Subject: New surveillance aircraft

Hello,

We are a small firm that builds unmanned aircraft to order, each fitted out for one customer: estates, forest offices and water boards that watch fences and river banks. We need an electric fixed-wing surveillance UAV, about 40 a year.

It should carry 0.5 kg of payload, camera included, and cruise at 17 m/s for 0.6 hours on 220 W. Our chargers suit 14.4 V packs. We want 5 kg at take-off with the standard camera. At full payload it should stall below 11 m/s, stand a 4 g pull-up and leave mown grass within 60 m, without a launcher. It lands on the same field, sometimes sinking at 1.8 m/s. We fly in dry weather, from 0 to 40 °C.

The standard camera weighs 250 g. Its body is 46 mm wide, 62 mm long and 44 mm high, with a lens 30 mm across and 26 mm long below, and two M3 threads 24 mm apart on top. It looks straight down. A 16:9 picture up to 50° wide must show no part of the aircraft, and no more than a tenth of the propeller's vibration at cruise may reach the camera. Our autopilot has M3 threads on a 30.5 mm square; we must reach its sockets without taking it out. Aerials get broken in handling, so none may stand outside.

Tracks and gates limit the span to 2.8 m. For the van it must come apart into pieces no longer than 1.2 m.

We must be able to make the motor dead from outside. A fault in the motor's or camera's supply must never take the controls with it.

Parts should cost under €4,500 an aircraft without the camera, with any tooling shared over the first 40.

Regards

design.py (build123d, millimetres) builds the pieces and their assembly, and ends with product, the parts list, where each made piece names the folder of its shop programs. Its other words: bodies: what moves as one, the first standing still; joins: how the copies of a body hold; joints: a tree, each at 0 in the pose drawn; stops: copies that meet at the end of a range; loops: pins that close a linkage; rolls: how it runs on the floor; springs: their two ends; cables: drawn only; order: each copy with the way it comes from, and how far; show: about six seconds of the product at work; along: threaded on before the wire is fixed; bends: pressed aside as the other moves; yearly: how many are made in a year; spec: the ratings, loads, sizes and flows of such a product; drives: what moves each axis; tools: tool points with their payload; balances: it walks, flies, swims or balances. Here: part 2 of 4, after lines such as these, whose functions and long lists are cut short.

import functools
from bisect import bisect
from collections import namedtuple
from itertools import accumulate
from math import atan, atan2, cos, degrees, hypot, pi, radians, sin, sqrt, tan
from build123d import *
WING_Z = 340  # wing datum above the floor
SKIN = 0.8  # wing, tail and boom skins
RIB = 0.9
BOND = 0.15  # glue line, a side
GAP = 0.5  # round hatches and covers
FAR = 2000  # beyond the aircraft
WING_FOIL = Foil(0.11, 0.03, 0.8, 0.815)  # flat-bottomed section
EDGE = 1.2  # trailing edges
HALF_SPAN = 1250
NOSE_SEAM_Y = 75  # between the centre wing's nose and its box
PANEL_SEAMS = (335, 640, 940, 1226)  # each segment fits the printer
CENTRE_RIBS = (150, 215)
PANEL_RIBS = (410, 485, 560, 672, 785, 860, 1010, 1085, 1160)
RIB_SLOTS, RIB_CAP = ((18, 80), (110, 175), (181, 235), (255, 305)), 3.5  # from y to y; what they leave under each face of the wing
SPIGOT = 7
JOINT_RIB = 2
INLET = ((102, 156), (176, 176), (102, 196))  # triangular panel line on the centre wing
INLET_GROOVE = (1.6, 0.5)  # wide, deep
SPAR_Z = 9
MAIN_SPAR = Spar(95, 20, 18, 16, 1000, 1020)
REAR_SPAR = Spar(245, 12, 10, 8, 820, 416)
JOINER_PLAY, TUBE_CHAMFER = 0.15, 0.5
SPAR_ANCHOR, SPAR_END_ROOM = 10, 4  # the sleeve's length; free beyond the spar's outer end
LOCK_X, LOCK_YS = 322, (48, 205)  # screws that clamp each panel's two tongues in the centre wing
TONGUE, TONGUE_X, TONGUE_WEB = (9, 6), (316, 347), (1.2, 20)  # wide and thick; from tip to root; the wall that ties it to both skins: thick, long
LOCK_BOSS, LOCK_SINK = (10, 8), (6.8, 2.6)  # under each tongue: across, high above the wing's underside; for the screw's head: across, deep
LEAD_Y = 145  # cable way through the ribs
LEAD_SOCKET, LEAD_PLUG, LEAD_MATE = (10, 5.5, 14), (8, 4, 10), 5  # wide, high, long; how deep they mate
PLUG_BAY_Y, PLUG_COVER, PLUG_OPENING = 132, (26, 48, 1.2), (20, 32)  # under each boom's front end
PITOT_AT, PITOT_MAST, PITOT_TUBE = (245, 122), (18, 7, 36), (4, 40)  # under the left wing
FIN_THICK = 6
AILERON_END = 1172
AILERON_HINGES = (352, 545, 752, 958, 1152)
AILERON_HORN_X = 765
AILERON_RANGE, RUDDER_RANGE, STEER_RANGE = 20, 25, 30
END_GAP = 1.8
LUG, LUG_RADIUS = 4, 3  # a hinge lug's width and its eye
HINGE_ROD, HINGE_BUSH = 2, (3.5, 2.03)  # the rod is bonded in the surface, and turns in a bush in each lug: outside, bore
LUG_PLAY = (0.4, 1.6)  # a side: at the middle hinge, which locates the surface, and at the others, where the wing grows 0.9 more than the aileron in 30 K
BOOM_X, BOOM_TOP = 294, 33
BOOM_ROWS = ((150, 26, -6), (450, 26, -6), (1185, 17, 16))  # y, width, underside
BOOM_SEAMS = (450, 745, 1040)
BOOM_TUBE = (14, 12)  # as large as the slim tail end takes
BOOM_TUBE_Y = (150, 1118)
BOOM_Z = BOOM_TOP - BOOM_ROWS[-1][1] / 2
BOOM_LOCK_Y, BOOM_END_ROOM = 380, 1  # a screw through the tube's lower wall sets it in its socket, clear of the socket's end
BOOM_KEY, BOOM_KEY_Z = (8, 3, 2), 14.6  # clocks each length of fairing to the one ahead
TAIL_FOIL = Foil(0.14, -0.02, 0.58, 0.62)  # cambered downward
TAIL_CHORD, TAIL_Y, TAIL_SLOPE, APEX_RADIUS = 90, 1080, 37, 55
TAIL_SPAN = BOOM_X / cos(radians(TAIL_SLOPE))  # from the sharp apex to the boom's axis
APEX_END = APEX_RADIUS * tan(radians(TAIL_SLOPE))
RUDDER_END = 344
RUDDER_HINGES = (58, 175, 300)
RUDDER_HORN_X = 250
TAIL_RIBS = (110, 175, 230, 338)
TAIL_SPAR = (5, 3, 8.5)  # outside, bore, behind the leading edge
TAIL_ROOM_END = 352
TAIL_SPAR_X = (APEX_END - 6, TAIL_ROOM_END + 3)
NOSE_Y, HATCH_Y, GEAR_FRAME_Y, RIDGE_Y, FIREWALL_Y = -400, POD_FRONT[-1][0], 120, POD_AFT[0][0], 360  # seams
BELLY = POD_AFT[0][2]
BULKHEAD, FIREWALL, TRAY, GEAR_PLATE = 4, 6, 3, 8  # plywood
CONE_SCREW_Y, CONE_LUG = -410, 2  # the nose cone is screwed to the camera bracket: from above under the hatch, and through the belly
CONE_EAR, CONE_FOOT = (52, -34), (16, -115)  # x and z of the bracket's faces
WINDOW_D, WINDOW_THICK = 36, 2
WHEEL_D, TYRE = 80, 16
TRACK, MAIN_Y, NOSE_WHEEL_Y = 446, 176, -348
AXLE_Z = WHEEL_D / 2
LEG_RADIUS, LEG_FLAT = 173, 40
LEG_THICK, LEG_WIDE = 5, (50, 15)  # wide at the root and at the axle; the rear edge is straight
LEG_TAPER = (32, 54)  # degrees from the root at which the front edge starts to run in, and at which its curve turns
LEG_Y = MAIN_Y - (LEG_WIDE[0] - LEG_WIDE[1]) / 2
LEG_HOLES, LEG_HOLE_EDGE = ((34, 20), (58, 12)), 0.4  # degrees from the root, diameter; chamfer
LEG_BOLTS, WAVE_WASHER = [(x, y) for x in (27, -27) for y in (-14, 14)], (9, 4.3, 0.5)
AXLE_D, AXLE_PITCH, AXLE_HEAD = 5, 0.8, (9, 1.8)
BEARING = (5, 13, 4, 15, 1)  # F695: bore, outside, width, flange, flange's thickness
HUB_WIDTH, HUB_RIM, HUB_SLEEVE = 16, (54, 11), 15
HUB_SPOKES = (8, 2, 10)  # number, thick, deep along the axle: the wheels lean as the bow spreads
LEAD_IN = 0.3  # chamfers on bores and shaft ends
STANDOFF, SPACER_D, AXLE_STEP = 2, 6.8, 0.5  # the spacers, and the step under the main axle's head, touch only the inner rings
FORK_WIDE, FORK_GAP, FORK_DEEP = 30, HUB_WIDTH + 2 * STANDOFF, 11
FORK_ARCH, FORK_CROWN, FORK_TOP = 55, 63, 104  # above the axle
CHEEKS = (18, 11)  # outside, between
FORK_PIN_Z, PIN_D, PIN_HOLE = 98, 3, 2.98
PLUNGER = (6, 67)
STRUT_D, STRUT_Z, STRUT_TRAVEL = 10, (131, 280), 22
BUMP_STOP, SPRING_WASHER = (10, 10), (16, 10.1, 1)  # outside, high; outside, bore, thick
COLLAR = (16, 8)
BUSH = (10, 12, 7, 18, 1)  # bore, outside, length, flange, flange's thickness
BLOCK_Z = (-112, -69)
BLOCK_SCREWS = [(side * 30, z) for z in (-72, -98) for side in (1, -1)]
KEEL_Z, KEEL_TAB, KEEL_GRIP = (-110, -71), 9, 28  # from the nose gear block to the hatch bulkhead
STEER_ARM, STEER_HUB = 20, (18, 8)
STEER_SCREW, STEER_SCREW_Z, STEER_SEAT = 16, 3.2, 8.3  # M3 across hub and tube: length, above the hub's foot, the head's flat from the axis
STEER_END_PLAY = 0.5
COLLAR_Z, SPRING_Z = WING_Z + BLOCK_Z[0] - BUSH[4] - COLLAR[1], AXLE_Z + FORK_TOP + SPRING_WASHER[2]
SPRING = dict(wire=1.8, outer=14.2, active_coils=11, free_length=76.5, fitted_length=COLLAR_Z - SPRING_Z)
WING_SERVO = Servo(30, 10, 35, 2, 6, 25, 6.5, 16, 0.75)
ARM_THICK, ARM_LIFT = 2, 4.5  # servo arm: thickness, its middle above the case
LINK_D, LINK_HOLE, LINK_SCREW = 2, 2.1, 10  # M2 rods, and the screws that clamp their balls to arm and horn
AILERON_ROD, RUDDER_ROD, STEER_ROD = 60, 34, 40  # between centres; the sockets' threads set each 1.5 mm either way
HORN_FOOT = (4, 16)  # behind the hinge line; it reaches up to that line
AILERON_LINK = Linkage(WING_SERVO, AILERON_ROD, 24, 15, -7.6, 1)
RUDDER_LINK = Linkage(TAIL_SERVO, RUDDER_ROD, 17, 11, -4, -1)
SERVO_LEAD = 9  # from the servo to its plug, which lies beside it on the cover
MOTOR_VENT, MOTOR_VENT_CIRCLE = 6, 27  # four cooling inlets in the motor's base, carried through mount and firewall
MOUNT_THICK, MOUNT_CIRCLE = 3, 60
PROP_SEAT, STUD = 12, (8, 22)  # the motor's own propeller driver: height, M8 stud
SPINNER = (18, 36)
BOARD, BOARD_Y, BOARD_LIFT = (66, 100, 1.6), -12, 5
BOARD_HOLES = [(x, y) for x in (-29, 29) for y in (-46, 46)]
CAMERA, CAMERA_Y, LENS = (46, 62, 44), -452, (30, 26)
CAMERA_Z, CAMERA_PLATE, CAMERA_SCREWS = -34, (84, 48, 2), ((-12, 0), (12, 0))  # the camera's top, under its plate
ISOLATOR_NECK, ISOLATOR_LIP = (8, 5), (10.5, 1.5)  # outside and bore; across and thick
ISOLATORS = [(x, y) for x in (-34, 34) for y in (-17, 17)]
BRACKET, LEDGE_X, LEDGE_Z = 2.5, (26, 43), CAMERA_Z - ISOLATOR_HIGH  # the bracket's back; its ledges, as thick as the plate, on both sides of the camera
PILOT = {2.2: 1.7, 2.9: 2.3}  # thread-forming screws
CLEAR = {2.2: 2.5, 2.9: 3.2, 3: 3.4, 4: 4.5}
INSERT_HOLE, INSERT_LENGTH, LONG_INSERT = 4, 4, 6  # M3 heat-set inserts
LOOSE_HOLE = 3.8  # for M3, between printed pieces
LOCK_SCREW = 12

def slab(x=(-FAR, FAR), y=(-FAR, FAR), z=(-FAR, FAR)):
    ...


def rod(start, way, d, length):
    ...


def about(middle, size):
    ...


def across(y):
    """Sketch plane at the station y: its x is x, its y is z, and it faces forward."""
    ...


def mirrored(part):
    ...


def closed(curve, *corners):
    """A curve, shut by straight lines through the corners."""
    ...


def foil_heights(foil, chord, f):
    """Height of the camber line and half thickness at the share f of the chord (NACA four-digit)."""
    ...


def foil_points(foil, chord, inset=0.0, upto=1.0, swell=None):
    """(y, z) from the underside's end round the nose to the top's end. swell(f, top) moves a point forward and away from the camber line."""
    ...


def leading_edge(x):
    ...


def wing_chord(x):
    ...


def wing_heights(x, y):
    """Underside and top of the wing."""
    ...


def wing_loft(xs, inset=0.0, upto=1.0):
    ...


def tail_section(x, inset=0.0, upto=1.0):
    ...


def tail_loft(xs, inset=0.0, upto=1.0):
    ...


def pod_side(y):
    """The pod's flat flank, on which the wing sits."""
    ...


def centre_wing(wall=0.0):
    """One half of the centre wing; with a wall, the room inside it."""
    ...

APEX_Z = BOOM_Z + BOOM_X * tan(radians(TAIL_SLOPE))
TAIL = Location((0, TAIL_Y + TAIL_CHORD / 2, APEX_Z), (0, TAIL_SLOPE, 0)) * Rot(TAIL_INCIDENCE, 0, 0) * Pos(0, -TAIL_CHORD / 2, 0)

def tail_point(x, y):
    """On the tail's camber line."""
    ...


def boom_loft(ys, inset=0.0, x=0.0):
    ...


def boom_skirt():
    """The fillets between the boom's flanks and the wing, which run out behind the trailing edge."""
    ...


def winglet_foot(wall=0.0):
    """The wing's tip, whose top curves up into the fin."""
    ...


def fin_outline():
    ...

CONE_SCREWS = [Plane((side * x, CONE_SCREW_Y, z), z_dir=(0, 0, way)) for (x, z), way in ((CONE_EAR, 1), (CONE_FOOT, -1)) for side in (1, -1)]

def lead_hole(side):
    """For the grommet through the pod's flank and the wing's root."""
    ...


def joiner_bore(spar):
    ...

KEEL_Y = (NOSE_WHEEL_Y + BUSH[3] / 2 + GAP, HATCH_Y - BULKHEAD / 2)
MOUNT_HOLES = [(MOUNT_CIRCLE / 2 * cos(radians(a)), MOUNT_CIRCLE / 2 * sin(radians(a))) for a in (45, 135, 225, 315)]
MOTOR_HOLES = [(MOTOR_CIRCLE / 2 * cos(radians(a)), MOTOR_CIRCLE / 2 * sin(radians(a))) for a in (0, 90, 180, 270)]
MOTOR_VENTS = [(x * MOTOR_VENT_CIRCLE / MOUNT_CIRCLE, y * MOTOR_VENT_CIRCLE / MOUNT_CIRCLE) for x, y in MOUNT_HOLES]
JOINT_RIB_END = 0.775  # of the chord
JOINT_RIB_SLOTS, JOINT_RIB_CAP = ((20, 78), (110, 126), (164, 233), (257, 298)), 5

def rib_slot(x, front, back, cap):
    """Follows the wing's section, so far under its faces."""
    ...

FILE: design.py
def joint_rib(root):
    """Closes the centre wing's end and holds the aileron's socket; or closes the panel's root, and lets the plug pass."""
    x = PANEL_SEAMS[0] + JOINT_RIB
    points = foil_points(WING_FOIL, wing_chord(x), SKIN + BOND, JOINT_RIB_END)
    with BuildPart() as rib:
        with BuildSketch():
            with BuildLine():
                for k in range(0, len(points) - 2, 2):
                    ThreePointArc(*points[k:k + 3])
                Line(points[-1], points[0])
            make_face()
            for spar in (MAIN_SPAR, REAR_SPAR):
                with Locations((spar.y, SPAR_Z)):
                    Circle((spar.tube if root else spar.joiner) / 2 + BOND, mode=Mode.SUBTRACT)
            with Locations((LEAD_Y, SPAR_Z)):
                if root:
                    SlotOverall(28, 22, mode=Mode.SUBTRACT)
                else:
                    Rectangle(LEAD_SOCKET[0] + 2 * BOND, LEAD_SOCKET[1] + 2 * BOND, mode=Mode.SUBTRACT)
            add([rib_slot(x, *ys, JOINT_RIB_CAP) for ys in JOINT_RIB_SLOTS], mode=Mode.SUBTRACT)
        extrude(amount=JOINT_RIB)
    return rib.part


def make_centre_rib():
    return joint_rib(root=False)


def make_root_rib():
    return joint_rib(root=True)


# ================================================================ Wing structure
def wing_rib(x):
    """A wall across the wing with its lightening slots; the skins trim it."""
    with BuildPart() as rib:
        with BuildSketch(Plane.YZ.offset(x - RIB / 2)):
            Rectangle(1000, 200)
            for front, back in RIB_SLOTS:
                back = min(back, leading_edge(x) + 0.74 * wing_chord(x))
                if back - front > 22:
                    add(rib_slot(x, front, back, RIB_CAP), mode=Mode.SUBTRACT)
        extrude(amount=RIB)
    return rib.part


def spar_seats(spar, d, xs):
    return [rod((x - 3, spar.y, SPAR_Z), (1, 0, 0), d + 2.2, 6) for x in xs if x < spar.reach]


def spar_web(d, xs):
    """Stiffens both skins along the main spar, which slides between its halves."""
    return slab(xs, about(MAIN_SPAR.y, SKIN)) - slab((0, MAIN_SPAR.reach + SPAR_END_ROOM), z=about(SPAR_Z, d + 2 * BOND + 0.1))


LOCKS = [Vector(LOCK_X, y, wing_heights(LOCK_X, y)[0] + LOCK_BOSS[1]) for y in LOCK_YS]  # where each tongue lies on its boss


def lock_boss(lock):
    d, high = LOCK_BOSS
    return turned((0, 0), (d / 2 - 0.8, 0), (d / 2, -0.8), (d / 2, -2 * high), (0, -2 * high)).moved(Location(lock))


def lock_screw_hole(lock):
    return [rod(lock, (0, 0, -1), LOOSE_HOLE, LOCK_BOSS[1]), rod(lock + (0, 0, LOCK_SINK[1] - LOCK_BOSS[1]), (0, 0, -1), LOCK_SINK[0], LOCK_BOSS[1])]


def lock_tongue(lock):
    """Reaches from the panel's root through the slots of both joint ribs, and takes an insert."""
    wide, thick = TONGUE
    with BuildPart() as tongue:
        add(slab(TONGUE_X, about(lock.Y, wide), (lock.Z, lock.Z + thick)))
        chamfer(tongue.edges().group_by(Axis.X)[0], 1)
        with Locations(lock + (0, 0, thick)):
            Hole(INSERT_HOLE / 2, thick)
    return tongue.part


def seam_web(ys):
    """The wall at the seam between the centre wing's nose and box."""
    with BuildPart() as web:
        add(slab((0, PANEL_SEAMS[0] - JOINT_RIB), ys))
        with BuildSketch(across(ys[1] + 1)):
            with Locations((124, 11), (184, 11), (248, 10)):
                SlotOverall(52, 30)
        extrude(amount=4, mode=Mode.SUBTRACT)
    return web.part


SEAM_PINS, SEAM_PIN_D = ((90, 11), (294, 10)), 5


@functools.cache
def make_left_wing_nose():
    walls = [wing_rib(x) for x in CENTRE_RIBS] + [seam_web((NOSE_SEAM_Y - SKIN, NOSE_SEAM_Y)), lock_boss(LOCKS[0])]
    with BuildPart() as nose:
        add(centre_wing() & slab(y=(-FAR, NOSE_SEAM_Y)))
        add((centre_wing(SKIN) & slab(y=(-FAR, NOSE_SEAM_Y + 1))).cut(*walls), mode=Mode.SUBTRACT)
        add(lock_screw_hole(LOCKS[0]), mode=Mode.SUBTRACT)
        with BuildSketch(Plane.YZ):  # lightens the root, which lies on the pod
            with Locations((0, 7)):
                SlotOverall(110, 28)
        extrude(amount=pod_side(HATCH_Y) + 3, mode=Mode.SUBTRACT)
        with BuildSketch(across(NOSE_SEAM_Y + 1)):  # a hole and a slot for the box's pins
            with Locations(SEAM_PINS[0]):
                Circle(SEAM_PIN_D / 2 + BOND)
            with Locations(SEAM_PINS[1]):
                SlotCenterToCenter(2, SEAM_PIN_D + 2 * BOND)
        extrude(amount=4, mode=Mode.SUBTRACT)
    return nose.part


def inlet_outline(grow):
    with BuildPart() as prism:
        with BuildSketch(Plane.XY.offset(wing_heights(*INLET[1])[1] - 3.2)) as outline:
            Polygon(*INLET, align=None)
            fillet(outline.vertices().group_by(Axis.X)[0], 7)
            fillet(outline.vertices().sort_by(Axis.X)[-1], 2)
            offset(amount=grow)
        extrude(amount=20)
    return prism.part


def boom_bore(x, ys):
    return rod((x, ys[0], BOOM_Z), (0, 1, 0), BOOM_TUBE[0] + 2 * BOND, ys[1] - ys[0])


def boom_funnel(y):
    """Leads the boom's tube into a seat whose rear face is at y."""
    r = BOOM_TUBE[0] / 2 + BOND
    return Solid.make_cone(r + 0.55, r - 0.1, 2.1, Plane((BOOM_X, y + 0.1, BOOM_Z), z_dir=(0, -1, 0)))


def boom_key(x, y, grow=0.0):
    """Reaches forward across the seam at y; grown, it is the slot for it."""
    wide, long, high = BOOM_KEY
    return slab(about(x, wide + 2 * grow), (y - long, y + RIB / 2), about(BOOM_KEY_Z, high + 2 * grow))


def boom_seat(x, ys):
    return slab(about(x, BOOM_TUBE[0] + 2.2), ys, (BOOM_Z - BOOM_TUBE[0] / 2 - 1.1, FAR))


BOOM_LOCK = Vector(BOOM_X, BOOM_LOCK_Y, BOOM_Z - BOOM_TUBE[0] / 2 + 4 - LOCK_SCREW)  # the insert's face; the screw's tip reaches 4 into the tube


def underside(x, y):
    """A flat seat that lies just inside the wing's underside: x along the span, y forward, z out."""
    ahead, behind_it = (wing_heights(x, y + way * 20)[0] for way in (-1, 1))
    return Plane((x, y, (ahead + behind_it) / 2), (1, 0, 0), (0, behind_it - ahead, -40))


PLUG_BAY = underside(BOOM_X, PLUG_BAY_Y).offset(-PLUG_COVER[2])
PLUG_COVER_SCREWS = [(0, way * (PLUG_COVER[1] / 2 - 4)) for way in (1, -1)]
PITOT_SEAT = Plane((*PITOT_AT, wing_heights(*PITOT_AT)[0] + 1), (1, 0, 0), (0, 0, -1))


@functools.cache
def wing_box():
    """Carries both joiners and the boom's socket, with a bay under the socket's end for the tail's plug."""
    end, wide, root = PANEL_SEAMS[0], BOOM_ROWS[0][1], BOOM_SEAMS[0]
    ribs = [*CENTRE_RIBS, BOOM_X - wide / 2 + 1.5, BOOM_X + wide / 2 - 1.5]
    front = BOOM_TUBE_Y[0] - BOOM_END_ROOM
    seats = ((front - 2, front + 24), about(BOOM_LOCK_Y, 14), (root - 12, root))
    socket = [boom_seat(BOOM_X, ys) for ys in seats]
    socket += [slab(about(BOOM_X, wide - 3), about(y, 1.2)) for y in (front + 10, REAR_SPAR.y)]
    socket += [slab(about(BOOM_X, wide + 2), about(BOOM_LOCK_Y, 1.2)), rod((BOOM_X, BOOM_LOCK_Y, BOOM_Z), (0, 0, -1), 9, 40)]
    walls = [*map(wing_rib, ribs), seam_web((NOSE_SEAM_Y, NOSE_SEAM_Y + SKIN)), spar_web(MAIN_SPAR.joiner, (0, end - JOINT_RIB)),
             slab((end - 1, end + 2), (JOINT_RIB_END * wing_chord(end + JOINT_RIB) + GAP, FAR)), inlet_outline(2) - inlet_outline(-2),
             PLUG_BAY * slab(about(0, PLUG_COVER[0] + 3), about(0, PLUG_COVER[1] + 3), (-1.4, 5)), *(PLUG_BAY * rod((x, y, 0), (0, 0, -1), 5, 6.5) for x, y in PLUG_COVER_SCREWS),
             PITOT_SEAT * slab(about(0, PITOT_MAST[1] + 6), about(0, PITOT_MAST[0] + 6), (-3, 5)), lock_boss(LOCKS[1])]
    for spar in (MAIN_SPAR, REAR_SPAR):
        walls += spar_seats(spar, spar.joiner, [pod_side(spar.y) + 3, *ribs])
    room = (centre_wing(SKIN) & slab(y=(NOSE_SEAM_Y - 1, FAR))).cut(*walls, *socket)
    groove = (inlet_outline(INLET_GROOVE[0] / 2) - inlet_outline(-INLET_GROOVE[0] / 2)) - centre_wing().moved(Location((0, 0, -INLET_GROOVE[1])))
    with BuildPart() as box:
        add(centre_wing() & slab(y=(NOSE_SEAM_Y, FAR)))
        add(boom_loft((BOOM_ROWS[0][0], root), x=BOOM_X))
        for skirt in boom_skirt():
            add(skirt)
        add(room, mode=Mode.SUBTRACT)
        add(boom_loft((REAR_SPAR.y + 12, root - 1), SKIN, BOOM_X).cut(*socket), mode=Mode.SUBTRACT)
        add(groove, mode=Mode.SUBTRACT)
        add([joiner_bore(MAIN_SPAR), joiner_bore(REAR_SPAR), boom_bore(BOOM_X, (front, root + 1))], mode=Mode.SUBTRACT)
        add([boom_funnel(ys[1]) for ys in seats], mode=Mode.SUBTRACT)
        add([rod((BOOM_X, front + 1, BOOM_Z), (0, -1, 0), BOOM_TUBE[1], 4), boom_key(BOOM_X, root, BOND), lead_hole(1), *lock_screw_hole(LOCKS[1])], mode=Mode.SUBTRACT)
        add([rod(BOOM_LOCK, (0, 0, -1), 6.6, 30), rod(BOOM_LOCK, (0, 0, 1), INSERT_HOLE, 10)], mode=Mode.SUBTRACT)
        with BuildSketch(PLUG_BAY):
            RectangleRounded(PLUG_COVER[0] + 2 * GAP, PLUG_COVER[1] + 2 * GAP, 2 + GAP)
        extrude(amount=4, mode=Mode.SUBTRACT)
        with BuildSketch(PLUG_BAY.offset(1)):
            RectangleRounded(*PLUG_OPENING, 2)
            with Locations(*PLUG_COVER_SCREWS):
                Circle(PILOT[2.2] / 2)
        extrude(amount=-8, mode=Mode.SUBTRACT)
        with BuildSketch(Plane.YZ):  # lightens the root, which lies on the pod
            for y, length, height in ((197, 68, 26), (284, 56, 14)):
                with Locations((y, sum(wing_heights(pod_side(y), y)) / 2)):
                    SlotOverall(length, height)
        extrude(amount=pod_side(LEAD_Y) + 3, mode=Mode.SUBTRACT)
        add([rod((x, NOSE_SEAM_Y + 0.4, z), (0, -1, 0), SEAM_PIN_D, 3.4) for x, z in SEAM_PINS])
    return box.part


def make_left_wing_box():
    with BuildPart() as box:
        add(wing_box())
        for grow, depth in ((3, 4), (0, -4)):  # the pitot's flange and its mast
            with BuildSketch(PITOT_SEAT):
                SlotOverall(PITOT_MAST[0] + grow + 2 * BOND, PITOT_MAST[1] + grow + 2 * BOND, rotation=90)
            extrude(amount=depth, mode=Mode.SUBTRACT)
    return box.part


def make_plug_cover():
    """The tail's socket is taped to its upper face, and comes out with it"""
    with BuildPart() as cover:
        with BuildSketch():
            RectangleRounded(*PLUG_COVER[:2], 2)
            with Locations(*PLUG_COVER_SCREWS):
                Circle(CLEAR[2.2] / 2, mode=Mode.SUBTRACT)
        extrude(amount=PLUG_COVER[2])
    return cover.part


# ================================================================ Hinged surfaces and their servo bays
Surface = namedtuple("Surface", "foil chord loft link span hinges horn_x swing")
AILERON = Surface(WING_FOIL, wing_chord, wing_loft, AILERON_LINK, (PANEL_SEAMS[0], AILERON_END), AILERON_HINGES, AILERON_HORN_X, AILERON_RANGE)
RUDDER = Surface(TAIL_FOIL, lambda x: TAIL_CHORD, tail_loft, RUDDER_LINK, (APEX_END, RUDDER_END), RUDDER_HINGES, RUDDER_HORN_X, RUDDER_RANGE)


def hinge_point(s, x):
    return Vector(x, s.foil.hinge * s.chord(x), foil_heights(s.foil, s.chord(x), s.foil.hinge)[0])


def nose_radius(s, x):
    return foil_heights(s.foil, s.chord(x), s.foil.hinge)[1]


def hinge(s, x):
    """The place at x on the hinge line: x along the line, y aft, z up."""
    along = (hinge_point(s, s.span[1]) - hinge_point(s, s.span[0])).normalized()
    return Plane(hinge_point(s, x), along, Vector(0, 0, 1) - along * along.Z).location


def hinge_bore(s, d):
    return rod(hinge_point(s, s.span[0] - 2), Plane(hinge(s, s.horn_x)).x_dir, d, pin_length(s) + 8)


def pin_length(s):
    """The rod is as long as the surface."""
    return round((hinge_point(s, s.span[1]) - hinge_point(s, s.span[0])).length - 2 * END_GAP)


def behind(s, line, past=0.0):
    """All that lies aft of the line y(x), as far as the hinged surface reaches."""
    start, end = s.span[0] - 2, s.span[1] + past
    with BuildPart() as zone:
        with BuildSketch():
            Polygon((start, line(start)), (end, line(end)), (end, 600), (start, 600), align=None)
        extrude(amount=100, both=True)
    return zone.part


Bay = namedtuple("Bay", "axis arm_pin horn_pin ears x y screws socket")


def servo_bay(s):
    """The servo lies on its cover ahead of the horn; all in the hinge's coordinates there."""
    link, servo = s.link, s.link.servo
    z = link.seat + servo.thick / 2
    y = -sqrt(link.rod ** 2 - (z - servo.arm + link.horn) ** 2)
    ears = -link.way * (servo.up + ARM_LIFT)
    socket = ears - link.way * (servo.down + SERVO_LEAD + LEAD_PLUG[2] - LEAD_MATE)
    xs = sorted((socket - link.way * (LEAD_SOCKET[2] + 10), link.way * 10))
    ys = (y - servo.axis - 6, y - servo.axis + servo.length + 6)
    screws = [(px, py) for px in (xs[0] + 3.5, xs[1] - 3.5) for py in (ys[0] + 5, ys[1] - 5)]
    return Bay(Vector(ears, y, z), Vector(0, y, z - servo.arm), Vector(0, 0, -link.horn), [y - servo.axis + (servo.length + way * servo.pitch) / 2 for way in (-1, 1)], xs, ys, screws,
               Vector(socket, sum(ys) / 2, link.seat + LEAD_SOCKET[1] / 2))


def fixed_part(s, xs, walls, room_end=None):
    """A length of wing or tail ahead of its hinged surface: skins, walls, cove, hinge lugs and servo bay."""
    def web(x):
        return hinge_point(s, x).Y - nose_radius(s, x) - 0.7

    inside = s.loft((xs[0] - 1, room_end or xs[1] + 1), SKIN, 0.93)
    hinges = [x for x in s.hinges if xs[0] < x < xs[1]]
    walls = [*walls, behind(s, lambda x: web(x) - SKIN, RIB), *(hinge(s, x) * slab(about(0, 1.2), (-2.4 * nose_radius(s, x), 0)) for x in hinges)]
    cuts = []
    if xs[0] < s.horn_x < xs[1]:
        bay, at, seat = servo_bay(s), hinge(s, s.horn_x), s.link.seat
        walls += [at * slab((bay.x[0] - 1.5, bay.x[1] + 1.5), (bay.y[0] - 1.5, bay.y[1] + 1.5), (-50, seat + 1.6)), *(at * rod((x, y, seat), (0, 0, 1), 5, 6.5) for x, y in bay.screws)]
        cuts = [at * slab((bay.x[0] - GAP, bay.x[1] + GAP), (bay.y[0] - GAP, bay.y[1] + GAP), (-50, seat)), at * slab((bay.x[0] + 7, bay.x[1] - 7), bay.y, (seat - 1, seat + 2)),
                *(at * rod((x, y, seat - 1), (0, 0, 1), PILOT[2.2], 7.8) for x, y in bay.screws)]
    with BuildPart() as part:
        add(s.loft(xs) - behind(s, lambda x: s.foil.lip * s.chord(x)))
        add(inside & behind(s, web), mode=Mode.SUBTRACT)
        add(inside.cut(*walls), mode=Mode.SUBTRACT)
        for cut in cuts:
            add(cut, mode=Mode.SUBTRACT)
        for x in hinges:
            with BuildSketch(Plane(hinge(s, x) * Plane.YZ.location)):
                Circle(LUG_RADIUS)
                Rectangle(nose_radius(s, x) + 1.1, 2 * LUG_RADIUS - 0.2, align=(Align.MAX, Align.CENTER))
                Circle(HINGE_BUSH[0] / 2 + BOND, mode=Mode.SUBTRACT)
            extrude(amount=LUG / 2, both=True)
    return part.part


def spigot(loft_of, xs, upto):
    """A ring that reaches into the next segment's skin."""
    return loft_of(xs, SKIN + BOND, upto) - loft_of((xs[0] - 1, xs[1] + 1), 2 * SKIN + BOND, upto - 0.012)


def panel(k):
    start, end = PANEL_SEAMS[k:k + 2]
    ribs = [x for x in PANEL_RIBS if start < x < end] + [end - RIB / 2]
    walls = [*map(wing_rib, ribs), spar_web(MAIN_SPAR.tube, (start + (SPIGOT + 1 if k else JOINT_RIB), end))]
    for spar in (MAIN_SPAR, REAR_SPAR):
        walls += spar_seats(spar, spar.tube, [*ribs[:-1], end - 3])
    if k == 0:
        root = start + JOINT_RIB
        walls += [rod((root, spar.y, SPAR_Z), (1, 0, 0), spar.tube + 2.2, SPAR_ANCHOR) for spar in (MAIN_SPAR, REAR_SPAR)]
        walls += [slab((root, root + SPAR_ANCHOR), about(REAR_SPAR.y, RIB)), *(slab((root, root + TONGUE_WEB[1]), about(y, TONGUE_WEB[0])) for y in LOCK_YS)]
    with BuildPart() as segment:
        add(fixed_part(AILERON, (start, end), walls))
        add(spigot(wing_loft, (end - RIB / 2, end + SPIGOT), 0.77))
        add([rod((0, spar.y, SPAR_Z), (1, 0, 0), spar.tube + 2 * BOND, spar.reach + SPAR_END_ROOM) for spar in (MAIN_SPAR, REAR_SPAR)], mode=Mode.SUBTRACT)
        if k == 0:
            add([lock_tongue(lock) for lock in LOCKS])
    return segment.part


@functools.cache
def make_left_inner_panel():
    return panel(0)


@functools.cache
def make_left_middle_panel():
    return panel(1)


@functools.cache
def make_left_outer_panel():
    return panel(2)


FIN_ROOM = ((120, 12), (120, 37), (149, 51), (203, 79), (253, 114), (291, 140), (316, 152), (329, 152), (313, 134), (283, 99), (266, 71), (256, 38), (260, 25), (268, 15), (277, 9), (251, 3), (215, 3))


@functools.cache
def make_left_winglet():
    with BuildPart() as fin:
        extrude(fin_outline().moved(Location((HALF_SPAN, 0, 0))), amount=FIN_THICK, dir=(-1, 0, 0))
        fillet(fin.edges().filter_by(GeomType.BSPLINE), 2.5)
    with BuildPart() as room:
        with BuildSketch(Plane.YZ.offset(HALF_SPAN - FIN_THICK + SKIN)):
            Polygon(*FIN_ROOM[::-1], align=None)
            with Locations((232, 62), (262, 98)):  # posts between the skins
                Circle(2, mode=Mode.SUBTRACT)
        extrude(amount=FIN_THICK - 2 * SKIN, dir=(1, 0, 0))
    with BuildPart() as winglet:
        add(winglet_foot())
        add(fin.part)
        add(winglet_foot(SKIN), mode=Mode.SUBTRACT)
        add(room.part, mode=Mode.SUBTRACT)
    return winglet.part


def surface_loft(s, xs, inset=0.0):
    """A hinged surface: a round nose about the hinge line and two flat sides."""
    def section(x):
        centre, r = hinge_point(s, x), nose_radius(s, x)
        aft = Vector(x, s.chord(x), 0) - centre
        way = aft.normalized()
        up = Vector(0, -way.Z, way.Y)
        lean = (r - EDGE / 2) / aft.length
        r -= inset
        tail = centre + way * ((r - EDGE / 2) / lean)
        top, under = (centre + (way * lean + up * (side * sqrt(1 - lean ** 2))) * r for side in (1, -1))
        return closed(Edge.make_three_point_arc(top, centre - way * r, under), tail - up * (EDGE / 2), tail + up * (EDGE / 2))
    return Solid.make_loft([section(x) for x in xs], ruled=True)


def hinged_part(s, xs):
    first, last = xs[0] == s.span[0], xs[1] == s.span[1]
    start, end = xs[0] + END_GAP * first, xs[1] - END_GAP * last
    hinges = [x for x in s.hinges if start < x < end]
    blocks = [hinge(s, x) * slab(about(0, LUG + 2 * LUG_PLAY[1] + 2.2), (-50, LUG_RADIUS + 1.6)) for x in hinges]
    horn, (front, back) = hinge(s, s.horn_x), HORN_FOOT
    if start < s.horn_x < end:
        blocks.append(horn * slab(about(0, ARM_THICK + 3), (front - 1.5, back + 1.5)))
    room, turn = LUG_RADIUS + 0.5, radians(s.swing + 2)
    with BuildPart() as part:
        add(surface_loft(s, (start, end)))
        add(surface_loft(s, (start + RIB if first else start - 1, end - RIB), SKIN).cut(*blocks), mode=Mode.SUBTRACT)
        if not last:
            add(surface_loft(s, (end - RIB / 2, end + SPIGOT), SKIN + BOND) - surface_loft(s, (end - 1, end + SPIGOT + 1), 2 * SKIN + BOND))
        for x in hinges:  # notches in which the lugs swing
            with BuildSketch(Plane(hinge(s, x) * Plane.YZ.location)):
                Circle(room)
                upper = [(room * sin(turn), room * cos(turn)), (room * sin(turn) - 15 * cos(turn), room * cos(turn) + 15 * sin(turn))]
                Polygon(*upper, *[(y, -z) for y, z in upper[::-1]], align=None)
                if nose_radius(s, x) < room + 2 * SKIN:  # a slim nose would keep only feather edges
                    with Locations((1.2, 0)):
                        Rectangle(15, 30, align=(Align.MAX, Align.CENTER))
            extrude(amount=LUG / 2 + LUG_PLAY[x != s.hinges[len(s.hinges) // 2]], both=True, mode=Mode.SUBTRACT)
        add(hinge_bore(s, HINGE_ROD + 2 * BOND), mode=Mode.SUBTRACT)
        for x in (start, end):  # powder leaves here
            r, centre = nose_radius(s, x), hinge_point(s, x)
            add(hinge(s, x) * rod((-3, 1.1 * r, -1.1 * r * centre.Z / (s.chord(x) - centre.Y)), (1, 0, 0), max(0.9 * r, 4), 6), mode=Mode.SUBTRACT)
        if start < s.horn_x < end:
            add(horn * slab(about(0, ARM_THICK + 2 * BOND), (front - BOND, back + BOND), (-s.link.horn, 0)), mode=Mode.SUBTRACT)
    return part.part

@functools.cache
def make_left_inner_aileron():
    return hinged_part(AILERON, PANEL_SEAMS[0:2])


@functools.cache
def make_left_middle_aileron():
    return hinged_part(AILERON, PANEL_SEAMS[1:3])


@functools.cache
def make_left_outer_aileron():
    return hinged_part(AILERON, (PANEL_SEAMS[2], AILERON_END))


COVER_FLOOR = 1.1  # under the screw heads


def servo_cover(s):
    """Flush with the underside; the servo is screwed to its two posts, and its socket is taped beside it"""
    bay, link, at = servo_bay(s), s.link, hinge(s, s.horn_x)
    skin = s.loft((s.horn_x - 100, s.horn_x + 100)).moved(at.inverse())
    with BuildPart() as cover:
        add(skin & slab(bay.x, bay.y, (-50, link.seat)))
        for y in bay.ears:
            add(slab((bay.axis.X, bay.axis.X - link.way * 6.5), about(y, 4.6), (link.seat - 0.5, bay.axis.Z + 2.6)))
            add(rod((bay.axis.X, y, bay.axis.Z), (-link.way, 0, 0), PILOT[2.2], 7), mode=Mode.SUBTRACT)
        add(slab((-link.way * 4.4, link.way * 1.6), about(bay.axis.Y, 18.6)), mode=Mode.SUBTRACT)  # the arm's slot
        with Locations(*[Plane((x, y, link.seat - COVER_FLOOR - 6), z_dir=(0, 0, -1)) for x, y in bay.screws]):
            CounterBoreHole(CLEAR[2.2] / 2, 2.4, 6, 9)
    return cover.part.moved(at)


@functools.cache
def make_left_wing_cover():
    with BuildPart() as cover:
        add(servo_cover(AILERON))
    return cover.part


# ================================================================ Booms and tail
def boom_fairing(ys):
    seats = [boom_seat(0, span) for span in ((ys[0], ys[0] + 8), about(sum(ys) / 2, 6), (ys[1] - 8, ys[1]))]
    with BuildPart() as fairing:
        add(boom_loft(ys))
        add(boom_loft((ys[0] + RIB, ys[1] - RIB), SKIN).cut(*seats), mode=Mode.SUBTRACT)
        add([boom_bore(0, (ys[0] - 1, ys[1] + 1)), boom_key(0, ys[1], BOND)], mode=Mode.SUBTRACT)
        add(boom_key(0, ys[0]))
    return fairing.part


def make_front_boom_fairing():
    return boom_fairing(BOOM_SEAMS[0:2])


def make_rear_boom_fairing():
    return boom_fairing(BOOM_SEAMS[1:3])


TAIL_LEAD_Y, TAIL_SLOT = 45, (31, 30, 6)  # behind the tail's leading edge; the ribs' slot: middle, long, high


def tail_spar_bore():
    return rod(tail_point(TAIL_SPAR_X[0] - BOND, TAIL_SPAR[2]), (1, 0, 0), TAIL_SPAR[0] + 2 * BOND, TAIL_SPAR_X[1] - TAIL_SPAR_X[0] + 2 * BOND)


def tail_slot(xs):
    with BuildPart() as slot:
        with BuildSketch(Plane.YZ.offset(xs[0])):
            with Locations((TAIL_SLOT[0], tail_point(0, TAIL_SLOT[0]).Z)):
                SlotOverall(*TAIL_SLOT[1:])
        extrude(amount=xs[1] - xs[0])
    return slot.part


@functools.cache
def make_left_tail():
    """One half of the inverted V with the boom's end, which is its socket."""
    ribs = [slab(about(x, RIB)) - tail_slot(about(x, 4)) for x in TAIL_RIBS]
    half = fixed_part(RUDDER, (APEX_END, TAIL_SPAN + 10), ribs, TAIL_ROOM_END) - tail_spar_bore()
    start, end = BOOM_SEAMS[2], BOOM_ROWS[-1][0]
    seats = [slab(y=ys) for ys in ((start, start + 8), (TAIL_Y + 4, BOOM_TUBE_Y[1] + 2))]
    with BuildPart() as tail:
        add(half.moved(TAIL) & slab((0, BOOM_X - 2)))
        add(boom_loft((start, end), x=BOOM_X))
        add(boom_loft((start + RIB, end - RIB), SKIN, BOOM_X).cut(*seats), mode=Mode.SUBTRACT)
        add(boom_bore(BOOM_X, (start - 1, BOOM_TUBE_Y[1])), mode=Mode.SUBTRACT)
        add(rod((BOOM_X, start, BOOM_Z), (0, 1, 0), BOOM_TUBE[1], TAIL_Y + TAIL_LEAD_Y + 3 - start), mode=Mode.SUBTRACT)
        add(TAIL * rod(tail_point(TAIL_ROOM_END - 2, TAIL_LEAD_Y - 1), (1, 0, 0), 7, TAIL_SPAN - TAIL_ROOM_END), mode=Mode.SUBTRACT)  # for the servo's lead
        add(boom_key(BOOM_X, start))
    return tail.part


def make_tail_apex():
    bend = Axis((0, 0, APEX_Z - APEX_RADIUS / cos(radians(TAIL_SLOPE))), (0, -1, 0))
    block = TAIL * slab((APEX_END - 7.5, APEX_END + 1), (0, 13))
    room = Solid.revolve(Face(tail_section(APEX_END, SKIN, 0.9)).moved(TAIL).rotate(bend, 1), 2 * TAIL_SLOPE - 2, bend)
    tongue = spigot(tail_loft, (APEX_END - 0.4, APEX_END + SPIGOT), 0.53).moved(TAIL)
    holes = Part() + [tail_spar_bore().moved(TAIL), tail_slot(about(APEX_END, 4)).moved(TAIL)]
    with BuildPart() as apex:
        revolve(Face(tail_section(APEX_END)).moved(TAIL), bend, 2 * TAIL_SLOPE)
        add(room.cut(block, block.mirror(Plane.YZ)), mode=Mode.SUBTRACT)
        add([tongue, tongue.mirror(Plane.YZ)])
        add([holes, holes.mirror(Plane.YZ)], mode=Mode.SUBTRACT)
    return apex.part


@functools.cache
def make_left_ruddervator():
    with BuildPart() as surface:
        add(hinged_part(RUDDER, RUDDER.span).moved(TAIL))
    return surface.part


@functools.cache
def make_left_tail_cover():
    with BuildPart() as cover:
        add(servo_cover(RUDDER).moved(TAIL))
    return cover.part


# ================================================================ The right side
def make_right_wing_nose():
    return mirrored(make_left_wing_nose())


def make_right_wing_box():
    return mirrored(wing_box())


def make_right_inner_panel():
    return mirrored(make_left_inner_panel())


def make_right_middle_panel():
    return mirrored(make_left_middle_panel())


def make_right_outer_panel():
    return mirrored(make_left_outer_panel())


def make_right_winglet():
    return mirrored(make_left_winglet())


def make_right_inner_aileron():
    return mirrored(make_left_inner_aileron())


def make_right_middle_aileron():
    return mirrored(make_left_middle_aileron())


def make_right_outer_aileron():
    return mirrored(make_left_outer_aileron())


def make_right_wing_cover():
    return mirrored(make_left_wing_cover())


def make_right_tail():
    return mirrored(make_left_tail())


def make_right_ruddervator():
    return mirrored(make_left_ruddervator())


def make_right_tail_cover():
    return mirrored(make_left_tail_cover())


# ================================================================ Landing gear
UP = (Align.CENTER, Align.CENTER, Align.MIN)
DOWN = (Align.CENTER, Align.CENTER, Align.MAX)


def turned(*outline):
    """A solid of revolution about z from (radius, z) corners."""
    with BuildPart() as part:
        with BuildSketch(Plane.XZ):
            Polygon(*outline, align=None)
        revolve(axis=Axis.Z)
    return part.part


def tube(outside, bore, length):
    with BuildPart() as part:
        with BuildSketch():
            Circle(outside / 2)
            Circle(bore / 2, mode=Mode.SUBTRACT)
        extrude(amount=length)
    return part.part


LEG_ROLL = (LEG_RADIUS - LEG_THICK / 2) * pi / 2  # each arch's length in the flat
LEG_DROP = WING_Z + BELLY - AXLE_Z - LEG_RADIUS  # straight, from the arch down to the axle


def leg_edges(turn):
    """Front and rear edge at so many degrees from the root. In the flat the front edge runs straight, then in through two arcs."""
    start, bend, here = (LEG_ROLL * angle / 90 for angle in (*LEG_TAPER, turn))
    taper, run = LEG_WIDE[0] - LEG_WIDE[1], LEG_ROLL - start
    radii = (run ** 2 + taper ** 2) / (2 * taper)
    first, second = radii * (bend - start) / run, radii * (LEG_ROLL - bend) / run
    inward = first - sqrt(first ** 2 - max(here - start, 0) ** 2) if here < bend else taper - second + sqrt(second ** 2 - (LEG_ROLL - here) ** 2)
    return inward - LEG_WIDE[0] / 2, LEG_WIDE[0] / 2


def leg_hole_seat(turn):
    """On the arch's outer face, with z pointing out."""
    out = Vector(sin(radians(turn)), 0, cos(radians(turn)))
    return Plane(Vector(LEG_FLAT, sum(leg_edges(turn)) / 2, -LEG_RADIUS) + out * LEG_RADIUS, z_dir=out)


def make_main_leg():
    """Both legs as one bow; the origin lies on the belly's centre line. Rolled from plate, so it doesn't thicken toward its root"""
    def section(turn):
        front, back = leg_edges(turn)
        out = Vector(sin(radians(turn)), 0, cos(radians(turn)))
        with BuildSketch(Plane(centre + out * LEG_RADIUS + (0, (front + back) / 2, 0), x_dir=(0, 1, 0), z_dir=(out.Z, 0, -out.X))) as face:
            Rectangle(back - front, LEG_THICK, align=(Align.CENTER, Align.MAX))
        return face.sketch

    centre, axle = Vector(LEG_FLAT, 0, -LEG_RADIUS), (MAIN_Y - LEG_Y, -LEG_RADIUS - LEG_DROP)
    arch = [section(turn) for turn in range(0, 91, 5)]
    with BuildPart() as leg:
        loft(arch)
        extrude(arch[0], amount=-LEG_FLAT)
        with BuildSketch(Plane.YZ.offset(LEG_FLAT + LEG_RADIUS)):
            with Locations(axle):
                Rectangle(LEG_WIDE[1], LEG_DROP, align=(Align.CENTER, Align.MIN))
                Circle(LEG_WIDE[1] / 2)
                Circle(AXLE_HOLE / 2, mode=Mode.SUBTRACT)
        extrude(amount=-LEG_THICK)
        for turn, d in LEG_HOLES:
            mouth, inside = d / 2 + LEG_HOLE_EDGE + 1, -LEG_THICK - 1
            add(leg_hole_seat(turn) * turned((0, 1), (mouth, 1), (d / 2, -LEG_HOLE_EDGE), (d / 2, LEG_HOLE_EDGE - LEG_THICK), (mouth, inside), (0, inside)), mode=Mode.SUBTRACT)
        mirror(about=Plane.YZ)
        with Locations(*LEG_BOLTS):
            Hole(CLEAR[4] / 2, LEG_THICK + 1)
    return leg.part


HUB_BOSS, BEARING_SEAT, SLEEVE_EDGE = HUB_WIDTH - 2 * BEARING[4], BEARING[1] - 0.01, 0.2


def make_wheel_hub():
    (d, wide), (spokes, thick, deep) = HUB_RIM, HUB_SPOKES
    with BuildPart() as hub:
        with BuildSketch():
            Circle(d / 2)
            Circle(d / 2 - 4.5, mode=Mode.SUBTRACT)
        extrude(amount=wide / 2, both=True)
        Cylinder(HUB_SLEEVE / 2 + 1.8, HUB_BOSS)
        with BuildSketch():  # spokes
            with PolarLocations(16, spokes):
                Rectangle(15, thick)
        extrude(amount=deep / 2, both=True)
        Torus((WHEEL_D - TYRE) / 2, TYRE / 2, mode=Mode.SUBTRACT)
        Hole(HUB_SLEEVE / 2 + BOND)
        chamfer(hub.edges().filter_by(GeomType.CIRCLE).sort_by(SortBy.RADIUS)[:2], LEAD_IN)
    return hub.part


def make_hub_sleeve():
    """Bonded into the hub; both bearings are pressed into its bore"""
    with BuildPart() as sleeve:
        add(tube(HUB_SLEEVE, BEARING_SEAT, HUB_BOSS))
        chamfer(sleeve.edges().filter_by(GeomType.CIRCLE), SLEEVE_EDGE)
    return sleeve.part


AXLE_THREAD, AXLE_HOLE = (9, 6.5), AXLE_D + 0.1  # thread's length on the main axle and on the nose axle
MAIN_AXLE = HUB_WIDTH + STANDOFF + LEG_THICK + 7.5
NOSE_AXLE_HEAD, NOSE_AXLE_LAND = 8.2, 0.3
FORK_SINK = NOSE_AXLE_HEAD + 2 * NOSE_AXLE_LAND
AXLE_SLOT = (1, 1)  # wide, deep


def make_main_axle():
    """Its plain shank passes wheel and leg, and a lock nut clamps it behind the leg."""
    d, high = AXLE_HEAD[0], AXLE_STEP + AXLE_HEAD[1]
    with BuildPart() as axle:
        add(turned((0, high), (d / 2 - 0.4, high), (d / 2, high - 0.4), (d / 2, AXLE_STEP), (SPACER_D / 2, AXLE_STEP), (SPACER_D / 2, 0), (AXLE_D / 2, 0),
                   (AXLE_D / 2, 0.5 - MAIN_AXLE), (AXLE_D / 2 - 0.5, -MAIN_AXLE), (0, -MAIN_AXLE)))
        with Locations((0, 0, high)):
            Box(2 * d, *AXLE_SLOT, align=DOWN, mode=Mode.SUBTRACT)
    return axle.part


def make_nose_axle():
    r = NOSE_AXLE_HEAD / 2
    with BuildPart() as axle:
        add(turned((0, 0), (r, 0), (r, -NOSE_AXLE_LAND), (AXLE_D / 2, AXLE_D / 2 - r - NOSE_AXLE_LAND), (AXLE_D / 2, 0.5 - FORK_WIDE), (AXLE_D / 2 - 0.5, -FORK_WIDE), (0, -FORK_WIDE)))
        Box(4 * r, *AXLE_SLOT, align=DOWN, mode=Mode.SUBTRACT)
    return axle.part


BEARING_GAP = HUB_WIDTH - 2 * BEARING[2]


def make_wheel_spacer():
    return tube(SPACER_D, AXLE_HOLE, STANDOFF)


def make_bearing_spacer():
    return tube(SPACER_D, AXLE_HOLE, BEARING_GAP)


FORK_FOOT, FORK_SHOULDER, FORK_CORNER = -5.5, 54, 3.5


def fork_outline():
    wide, gap, neck, slot = FORK_WIDE / 2, FORK_GAP / 2, CHEEKS[0] / 2, CHEEKS[1] / 2
    with BuildSketch() as outline:
        half = [(wide, FORK_FOOT), (wide, FORK_SHOULDER), (neck, FORK_CROWN + 3), (neck, FORK_TOP)]
        Polygon(*half, *[(-x, y) for x, y in half[::-1]], align=None)
        fillet(outline.vertices().filter_by(lambda v: 0 < v.Y < FORK_TOP - 1), 6)
        with Locations((0, FORK_ARCH)):
            RectangleRounded(FORK_GAP, 200, gap - 1, align=(Align.CENTER, Align.MAX), mode=Mode.SUBTRACT)
        with Locations((0, FORK_CROWN)):
            RectangleRounded(2 * slot, 100, FORK_CORNER, align=(Align.CENTER, Align.MIN), mode=Mode.SUBTRACT)
        fillet(outline.vertices().filter_by(lambda v: v.Y < 0 or v.Y > FORK_TOP - 1), 1.2)
    return outline.sketch


BUMP_SEAT = BUMP_STOP[0] + 0.4


def make_nose_fork():
    """Lies in x and y with the axle at the origin; y is up in the aircraft."""
    with BuildPart() as fork:
        extrude(fork_outline(), amount=FORK_DEEP / 2, both=True)
        add(rod((0, FORK_TOP, 0), (0, -1, 0), PLUNGER[0], FORK_TOP - FORK_ARCH + 2), mode=Mode.SUBTRACT)
        add(rod((0, FORK_TOP, 0), (0, -1, 0), BUMP_SEAT, FORK_TOP - FORK_CROWN), mode=Mode.SUBTRACT)
        add(rod((-20, FORK_PIN_Z, 0), (1, 0, 0), PIN_HOLE, 40), mode=Mode.SUBTRACT)
        add(rod((0, 0, 0), (-1, 0, 0), AXLE_D, 20), mode=Mode.SUBTRACT)  # tapped M5
        with Locations(Plane((FORK_WIDE / 2, 0, 0), z_dir=(1, 0, 0))):
            CounterSinkHole(AXLE_HOLE / 2, FORK_SINK / 2, FORK_WIDE / 2, 90)
    return fork.part


PLUNGER_Z = FORK_ARCH + 1  # its lower end, above the axle
PLUNGER_D, PLUNGER_CHAMFER = PLUNGER[0] - 0.05, 0.4


def make_plunger():
    """Guides the fork in the steering tube"""
    with BuildPart() as plunger:
        Cylinder(PLUNGER_D / 2, PLUNGER[1], align=UP)
        chamfer(plunger.edges().filter_by(GeomType.CIRCLE), PLUNGER_CHAMFER)
        add(rod((-5, 0, FORK_PIN_Z - PLUNGER_Z), (1, 0, 0), PIN_D + 0.1, 10), mode=Mode.SUBTRACT)
    return plunger.part


FIT = 0.05  # slip fits
STRUT_LENGTH, STRUT_CHAMFER = STRUT_Z[1] - STRUT_Z[0], 0.5
STRUT_GROUND, STRUT_BORE, STRUT_GUIDE = STRUT_D - FIT, 5, 56  # the plunger's guide is reamed so deep
STRUT_SLOT = (PIN_D + 0.1, AXLE_Z + FORK_PIN_Z - STRUT_Z[0])  # wide, its lower centre above the tube's end
STEER_HUB_Z = WING_Z + BLOCK_Z[1] + BUSH[4] + STEER_END_PLAY
STRUT_TAP_Z = STEER_HUB_Z + STEER_SCREW_Z - STRUT_Z[0]


def make_steering_tube():
    """The fork's pin runs in its slots and carries the steering torque"""
    with BuildPart() as strut:
        add(tube(STRUT_GROUND, STRUT_BORE, STRUT_LENGTH))
        chamfer(strut.edges().group_by(Axis.Z)[-1].sort_by(SortBy.RADIUS)[-1], STRUT_CHAMFER)
        add(turned((0, 0), (PLUNGER[0] / 2 + LEAD_IN, 0), (PLUNGER[0] / 2, LEAD_IN), (PLUNGER[0] / 2, STRUT_GUIDE), (0, STRUT_GUIDE + PLUNGER[0] / 2 * tan(radians(31)))), mode=Mode.SUBTRACT)
        with BuildSketch(Plane.YZ):
            with Locations((0, STRUT_SLOT[1] + STRUT_TRAVEL / 2)):
                SlotOverall(STRUT_TRAVEL + PIN_D + 0.1, STRUT_SLOT[0], rotation=90)
        extrude(amount=STRUT_D, both=True, mode=Mode.SUBTRACT)
        add(rod((-10, 0, COLLAR_Z + COLLAR[1] / 2 - STRUT_Z[0]), (1, 0, 0), PIN_D + 0.1, 20), mode=Mode.SUBTRACT)
        add(rod((0, -10, STRUT_TAP_Z), (0, 1, 0), 3, 20), mode=Mode.SUBTRACT)  # tapped M3 through both walls
    return strut.part


def make_thrust_collar():
    with BuildPart() as collar:
        add(tube(COLLAR[0], STRUT_D, COLLAR[1]))
        chamfer(collar.edges().filter_by(GeomType.CIRCLE), LEAD_IN)
        add(rod((-10, 0, COLLAR[1] / 2), (1, 0, 0), PIN_HOLE, 20), mode=Mode.SUBTRACT)
    return collar.part


def make_steering_arm():
    """Keeps the steering tube in its bushes and turns it. A screw through both walls of hub and tube pins them, and draws them tight"""
    d, high = STEER_HUB
    lean = (d / 2 - 3.5) / STEER_ARM
    with BuildPart() as arm:
        Cylinder(d / 2, high, align=UP)
        with BuildSketch(Plane.XY.offset(high)):
            half = [(r * sqrt(1 - lean ** 2), y - r * lean) for r, y in ((3.5, -STEER_ARM), (d / 2, 0))]
            Polygon(*half, *[(-x, y) for x, y in half[::-1]], align=None)
            with Locations((0, -STEER_ARM)):
                Circle(3.5)
        extrude(amount=-ARM_THICK)
        Hole(STRUT_D / 2)
        with Locations((0, -STEER_ARM, high)):
            Hole(LINK_HOLE / 2)
        add(slab(y=(STEER_SEAT, d)), mode=Mode.SUBTRACT)
        add(rod((0, -d, STEER_SCREW_Z), (0, 1, 0), CLEAR[3], 2 * d), mode=Mode.SUBTRACT)
    return arm.part


STEER_LINK_Z = STEER_HUB_Z + STEER_HUB[1] - ARM_THICK / 2 - WING_Z
STEER_SERVO = Vector(STEER_ROD, NOSE_WHEEL_Y - STEER_ARM + WING_SERVO.arm, STEER_LINK_Z - ARM_LIFT - WING_SERVO.up)
STEER_EARS = [STEER_SERVO.X + WING_SERVO.axis - (WING_SERVO.length - way * WING_SERVO.pitch) / 2 for way in (-1, 1)]


def make_nose_gear_block():
    """Seats the steering bushes and the servo, between the nose bulkhead and the keel"""
    face, (low, high), servo = NOSE_Y + BULKHEAD / 2, BLOCK_Z, WING_SERVO
    with BuildPart() as block:
        add(slab((-36, 36), (face, face + 2), (low + 9, high)))
        add([rod((x, face, z), (0, 1, 0), 8, 8) for x, z in BLOCK_SCREWS])
        add(rod((0, NOSE_WHEEL_Y, low), (0, 0, 1), BUSH[3], high - low))
        for z in (low + 9, high - 2):
            with BuildSketch(Plane.XY.offset(z)):
                half = [(36, face), (36, face + 6), (4, NOSE_WHEEL_Y - 7)]
                Polygon(*half, *[(-x, y) for x, y in half[::-1]], align=None)
            extrude(amount=2)
        add(slab(about(0, 3), (face, NOSE_WHEEL_Y), (low + 9, high)))
        add(slab(about(0, BULKHEAD + 4.3), (NOSE_WHEEL_Y, KEEL_Y[0] + KEEL_GRIP), KEEL_Z))
        add(slab(about(0, BULKHEAD + 2 * BOND), (KEEL_Y[0] - BOND, FAR)), mode=Mode.SUBTRACT)
        shelf = (STEER_SERVO.Z - 6, STEER_SERVO.Z)
        add(slab((5, STEER_EARS[1] + 3), about(STEER_SERVO.Y, servo.thick + 5), shelf))
        add(slab((33, 36), (face, STEER_SERVO.Y), shelf))
        with Locations((sum(STEER_EARS) / 2, STEER_SERVO.Y, STEER_SERVO.Z)):
            Box(servo.length + 0.5, servo.thick + 0.5, 20, mode=Mode.SUBTRACT)
        with Locations(*[(x, STEER_SERVO.Y, STEER_SERVO.Z) for x in STEER_EARS]):
            Hole(PILOT[2.2] / 2, 8)
        with Locations((0, NOSE_WHEEL_Y, high)):
            Hole(BUSH[1] / 2 + BOND, high - low)
        add([rod((x, face, z), (0, 1, 0), INSERT_HOLE, 9) for x, z in BLOCK_SCREWS], mode=Mode.SUBTRACT)
    return block.part


def make_strut_spring():
    """The room that the coil takes as fitted"""
    return tube(SPRING["outer"], SPRING["outer"] - 2 * SPRING["wire"], SPRING["fitted_length"])


# ================================================================ Linkages
def control_horn(link):
    """The ball link's hole is the origin; x points aft, z up."""
    front, back = HORN_FOOT
    with BuildPart() as horn:
        with BuildSketch(Plane.XZ) as outline:
            Polygon((-3.2, -3.2), (2, -3.2), (back, link.neck + 2), (back, link.horn), (front, link.horn), (front, link.neck), (-3.2, 2), align=None)
            fillet(outline.vertices().filter_by(lambda v: v.Y < 3), 2.5)
            Circle(LINK_HOLE / 2, mode=Mode.SUBTRACT)
        extrude(amount=ARM_THICK / 2, both=True)
    return horn.part


def make_aileron_horn():
    return control_horn(AILERON_LINK)


def make_ruddervator_horn():
    return control_horn(RUDDER_LINK)


# ================================================================ Motor mount and spinner
MOTOR_SCREW_HEAD = 6.72  # ISO 10642 M3


def make_motor_mount():
    """Takes a motor with four M3 on a 25 mm circle."""
    with BuildPart() as mount:
        with BuildSketch() as outline:
            Circle(18.5)
            for turn in (45, -45):
                SlotCenterToCenter(MOUNT_CIRCLE, 10, rotation=turn)
            fillet(outline.vertices().filter_by(lambda v: abs(hypot(v.X, v.Y) - 18.5) < 0.01 and abs(v.Y) > 0.01), 3)
            Circle(5.5, mode=Mode.SUBTRACT)
            with Locations(*MOTOR_VENTS):
                Circle(MOTOR_VENT / 2, mode=Mode.SUBTRACT)
            with Locations(*MOUNT_HOLES):
                Circle(CLEAR[4] / 2, mode=Mode.SUBTRACT)
        extrude(amount=MOUNT_THICK)
        with Locations(*[Plane((x, y, 0), z_dir=(0, 0, -1)) for x, y in MOTOR_HOLES]):
            CounterSinkHole(CLEAR[3] / 2, MOTOR_SCREW_HEAD / 2, counter_sink_angle=90)
    return mount.part


SPINNER_NOSE, SPINNER_BAND = 3, 23  # tip radius, straight band at the base
SPINNER_HOLE, SPINNER_THREAD, TOMMY = 15, 12, (4, 20)
SPINNER_ARC = ((SPINNER[1] - SPINNER_BAND - SPINNER_NOSE) ** 2 + SPINNER[0] ** 2 / 4 - SPINNER_NOSE ** 2) / (SPINNER[0] - 2 * SPINNER_NOSE)
_SHARE = SPINNER_ARC / (SPINNER_ARC - SPINNER_NOSE)
SPINNER_BLEND = ((SPINNER[0] / 2 - SPINNER_ARC) * (1 - _SHARE), SPINNER_BAND + (SPINNER[1] - SPINNER_NOSE - SPINNER_BAND) * _SHARE)


def make_spinner_nut():
    r, length = SPINNER[0] / 2, SPINNER[1]
    core = (STUD[0] - 1.25) / 2
    with BuildPart() as spinner:
        with BuildSketch(Plane.XZ):
            with BuildLine():
                Polyline((0, length), (0, SPINNER_HOLE + core * tan(radians(31))), (core, SPINNER_HOLE), (core, SPINNER_THREAD), (STUD[0] / 2, SPINNER_THREAD), (STUD[0] / 2, 0), (r, 0), (r, SPINNER_BAND))
                RadiusArc((r, SPINNER_BAND), SPINNER_BLEND, -SPINNER_ARC)
                RadiusArc(SPINNER_BLEND, (0, length), -SPINNER_NOSE)
            make_face()
        revolve(axis=Axis.Z)
        add(rod((-r, 0, TOMMY[1]), (1, 0, 0), TOMMY[0], 2 * r), mode=Mode.SUBTRACT)  # for a tommy bar
    return spinner.part


# ================================================================ Camera mount and board
def make_camera_bracket():
    """The isolators stand on its two ledges, so that the camera's weight and a landing press them."""
    face, front = NOSE_Y - BULKHEAD / 2, CAMERA_Y - CAMERA_PLATE[1] / 2
    under = LEDGE_Z - CAMERA_PLATE[2]
    with BuildPart() as bracket:
        with BuildSketch(across(face)):
            with Locations((0, -69)):
                RectangleRounded(2 * LEDGE_X[1], 70, 5)
            with Locations((0, -68)):
                RectangleRounded(46, 54, 8, mode=Mode.SUBTRACT)
            with Locations(*BLOCK_SCREWS):
                Circle(CLEAR[3] / 2, mode=Mode.SUBTRACT)
        extrude(amount=BRACKET)
        for side in (1, -1):
            add(slab([side * x for x in LEDGE_X], (front, face), (under, LEDGE_Z)))
            with BuildSketch(Plane.YZ.offset(side * LEDGE_X[1])):
                Polygon((face - 1, under + 1), (front, under + 1), (front, under - 4), (face - 4, -96), (face - 1, -96), align=None)
            extrude(amount=1.6, dir=(-side, 0, 0))
        with Locations(*[(x, CAMERA_Y + y, LEDGE_Z) for x, y in ISOLATORS]):
            Hole(ISOLATOR_NECK[0] / 2, CAMERA_PLATE[2])
        (ear_x, ear_z), (foot_x, foot_z), ys = CONE_EAR, CONE_FOOT, (CONE_SCREW_Y - 4.5, face)
        for side in (1, -1):  # for the nose cone's screws
            add(slab((side * 35, side * (ear_x + 4.5)), ys, (ear_z - 7, ear_z)))
            add(slab(about(side * foot_x, 9), ys, (foot_z, -96)))
        with Locations(*CONE_SCREWS):
            Hole(INSERT_HOLE / 2, 8)
    return bracket.part


def make_camera_plate():
    with BuildPart() as plate:
        with BuildSketch():
            RectangleRounded(*CAMERA_PLATE[:2], 5)
            with Locations((0, 12.5), (0, -12.5)):
                SlotOverall(50, 14, mode=Mode.SUBTRACT)
            with Locations(*ISOLATORS):
                Circle(ISOLATOR_NECK[0] / 2, mode=Mode.SUBTRACT)
            with Locations(*CAMERA_SCREWS):
                Circle(CLEAR[3] / 2, mode=Mode.SUBTRACT)
        extrude(amount=CAMERA_PLATE[2])
    return plate.part


def make_camera_window():
    with BuildPart() as window:
        Cylinder(WINDOW_D / 2, WINDOW_THICK, align=UP)
    return window.part


BOARD_CORNER, BOARD_HOLE = 3, 3.2


def make_servo_power_board():
    with BuildPart() as board:
        with BuildSketch():
            RectangleRounded(*BOARD[:2], BOARD_CORNER)
            with Locations(*BOARD_HOLES):
                Circle(BOARD_HOLE / 2, mode=Mode.SUBTRACT)
        extrude(amount=BOARD[2])
    return board.part


# ================================================================ Bought: tubes and rods, cut to order
def carbon_tube(outside, bore, length, holes=(), female=False):
    """Along z, with a lead-in at its ends. Holes, in the wall on the -x side, are drilled by the supplier."""
    with BuildPart() as part:
        add(tube(outside, bore, length))
        chamfer(part.edges().filter_by(GeomType.CIRCLE).group_by(SortBy.RADIUS)[0 if female else -1], TUBE_CHAMFER)
        for z in holes:
            add(rod((0, 0, z), (-1, 0, 0), CLEAR[3], outside), mode=Mode.SUBTRACT)
    return part.part


def panel_spar(spar):
    return carbon_tube(spar.tube, spar.joiner + JOINER_PLAY, spar.reach - PANEL_SEAMS[0], female=True)


def joiner(spar):
    return carbon_tube(spar.joiner, spar.bore, spar.length)


def make_boom_tube():
    return carbon_tube(*BOOM_TUBE, BOOM_TUBE_Y[1] - BOOM_TUBE_Y[0], [BOOM_LOCK_Y - BOOM_TUBE_Y[0]])


def pin(d, length):
    return turned((0, 0), (0.4 * d, 0), (d / 2, 0.3), (d / 2, length - 0.3), (0.4 * d, length), (0, length))


# ================================================================ Bought: fasteners
def screw(d, length, head, high, key):
    """A round-headed screw with a hexagon socket; the head stands on z = 0."""
    with BuildPart() as part:
        add(turned((0, -length), (0.38 * d, -length), (d / 2, 0.12 * d - length), (d / 2, 0), (head / 2, 0), (head / 2, 0.2 * high), (0.42 * head, 0.6 * high), (0.25 * head, high), (0, high)))
        with BuildSketch(Plane.XY.offset(high)):
            RegularPolygon(key / 2, 6, major_radius=False)
        extrude(amount=-0.7 * high, mode=Mode.SUBTRACT)
    return part.part


def button_screw(d, length):
    return screw(d, length, 1.9 * d, 0.55 * d, {3: 2, 4: 2.5}[d])


def tapping_screw(d, length):
    head, high = 1.9 * d, 0.83 * d
    with BuildPart() as part:
        add(turned((0, -length), (0.1 * d, -length), (d / 2, 0.8 * d - length), (d / 2, 0), (head / 2, 0), (head / 2, 0.58 * high), (head / 3, high), (0, high)))
        with Locations((0, 0, high)):
            for turn in (0, 90):
                Box(0.5 * head, 0.12 * head, 0.5 * high, rotation=(0, 0, turn), align=DOWN, mode=Mode.SUBTRACT)
    return part.part


def make_motor_screw():
    with BuildPart() as part:
        add(turned((0, -8), (1.2, -8), (1.5, -7.7), (1.5, 1.5 - MOTOR_SCREW_HEAD / 2), (MOTOR_SCREW_HEAD / 2, 0), (0, 0)))
        with BuildSketch():
            RegularPolygon(1, 6, major_radius=False)
        extrude(amount=-1.3, mode=Mode.SUBTRACT)
    return part.part
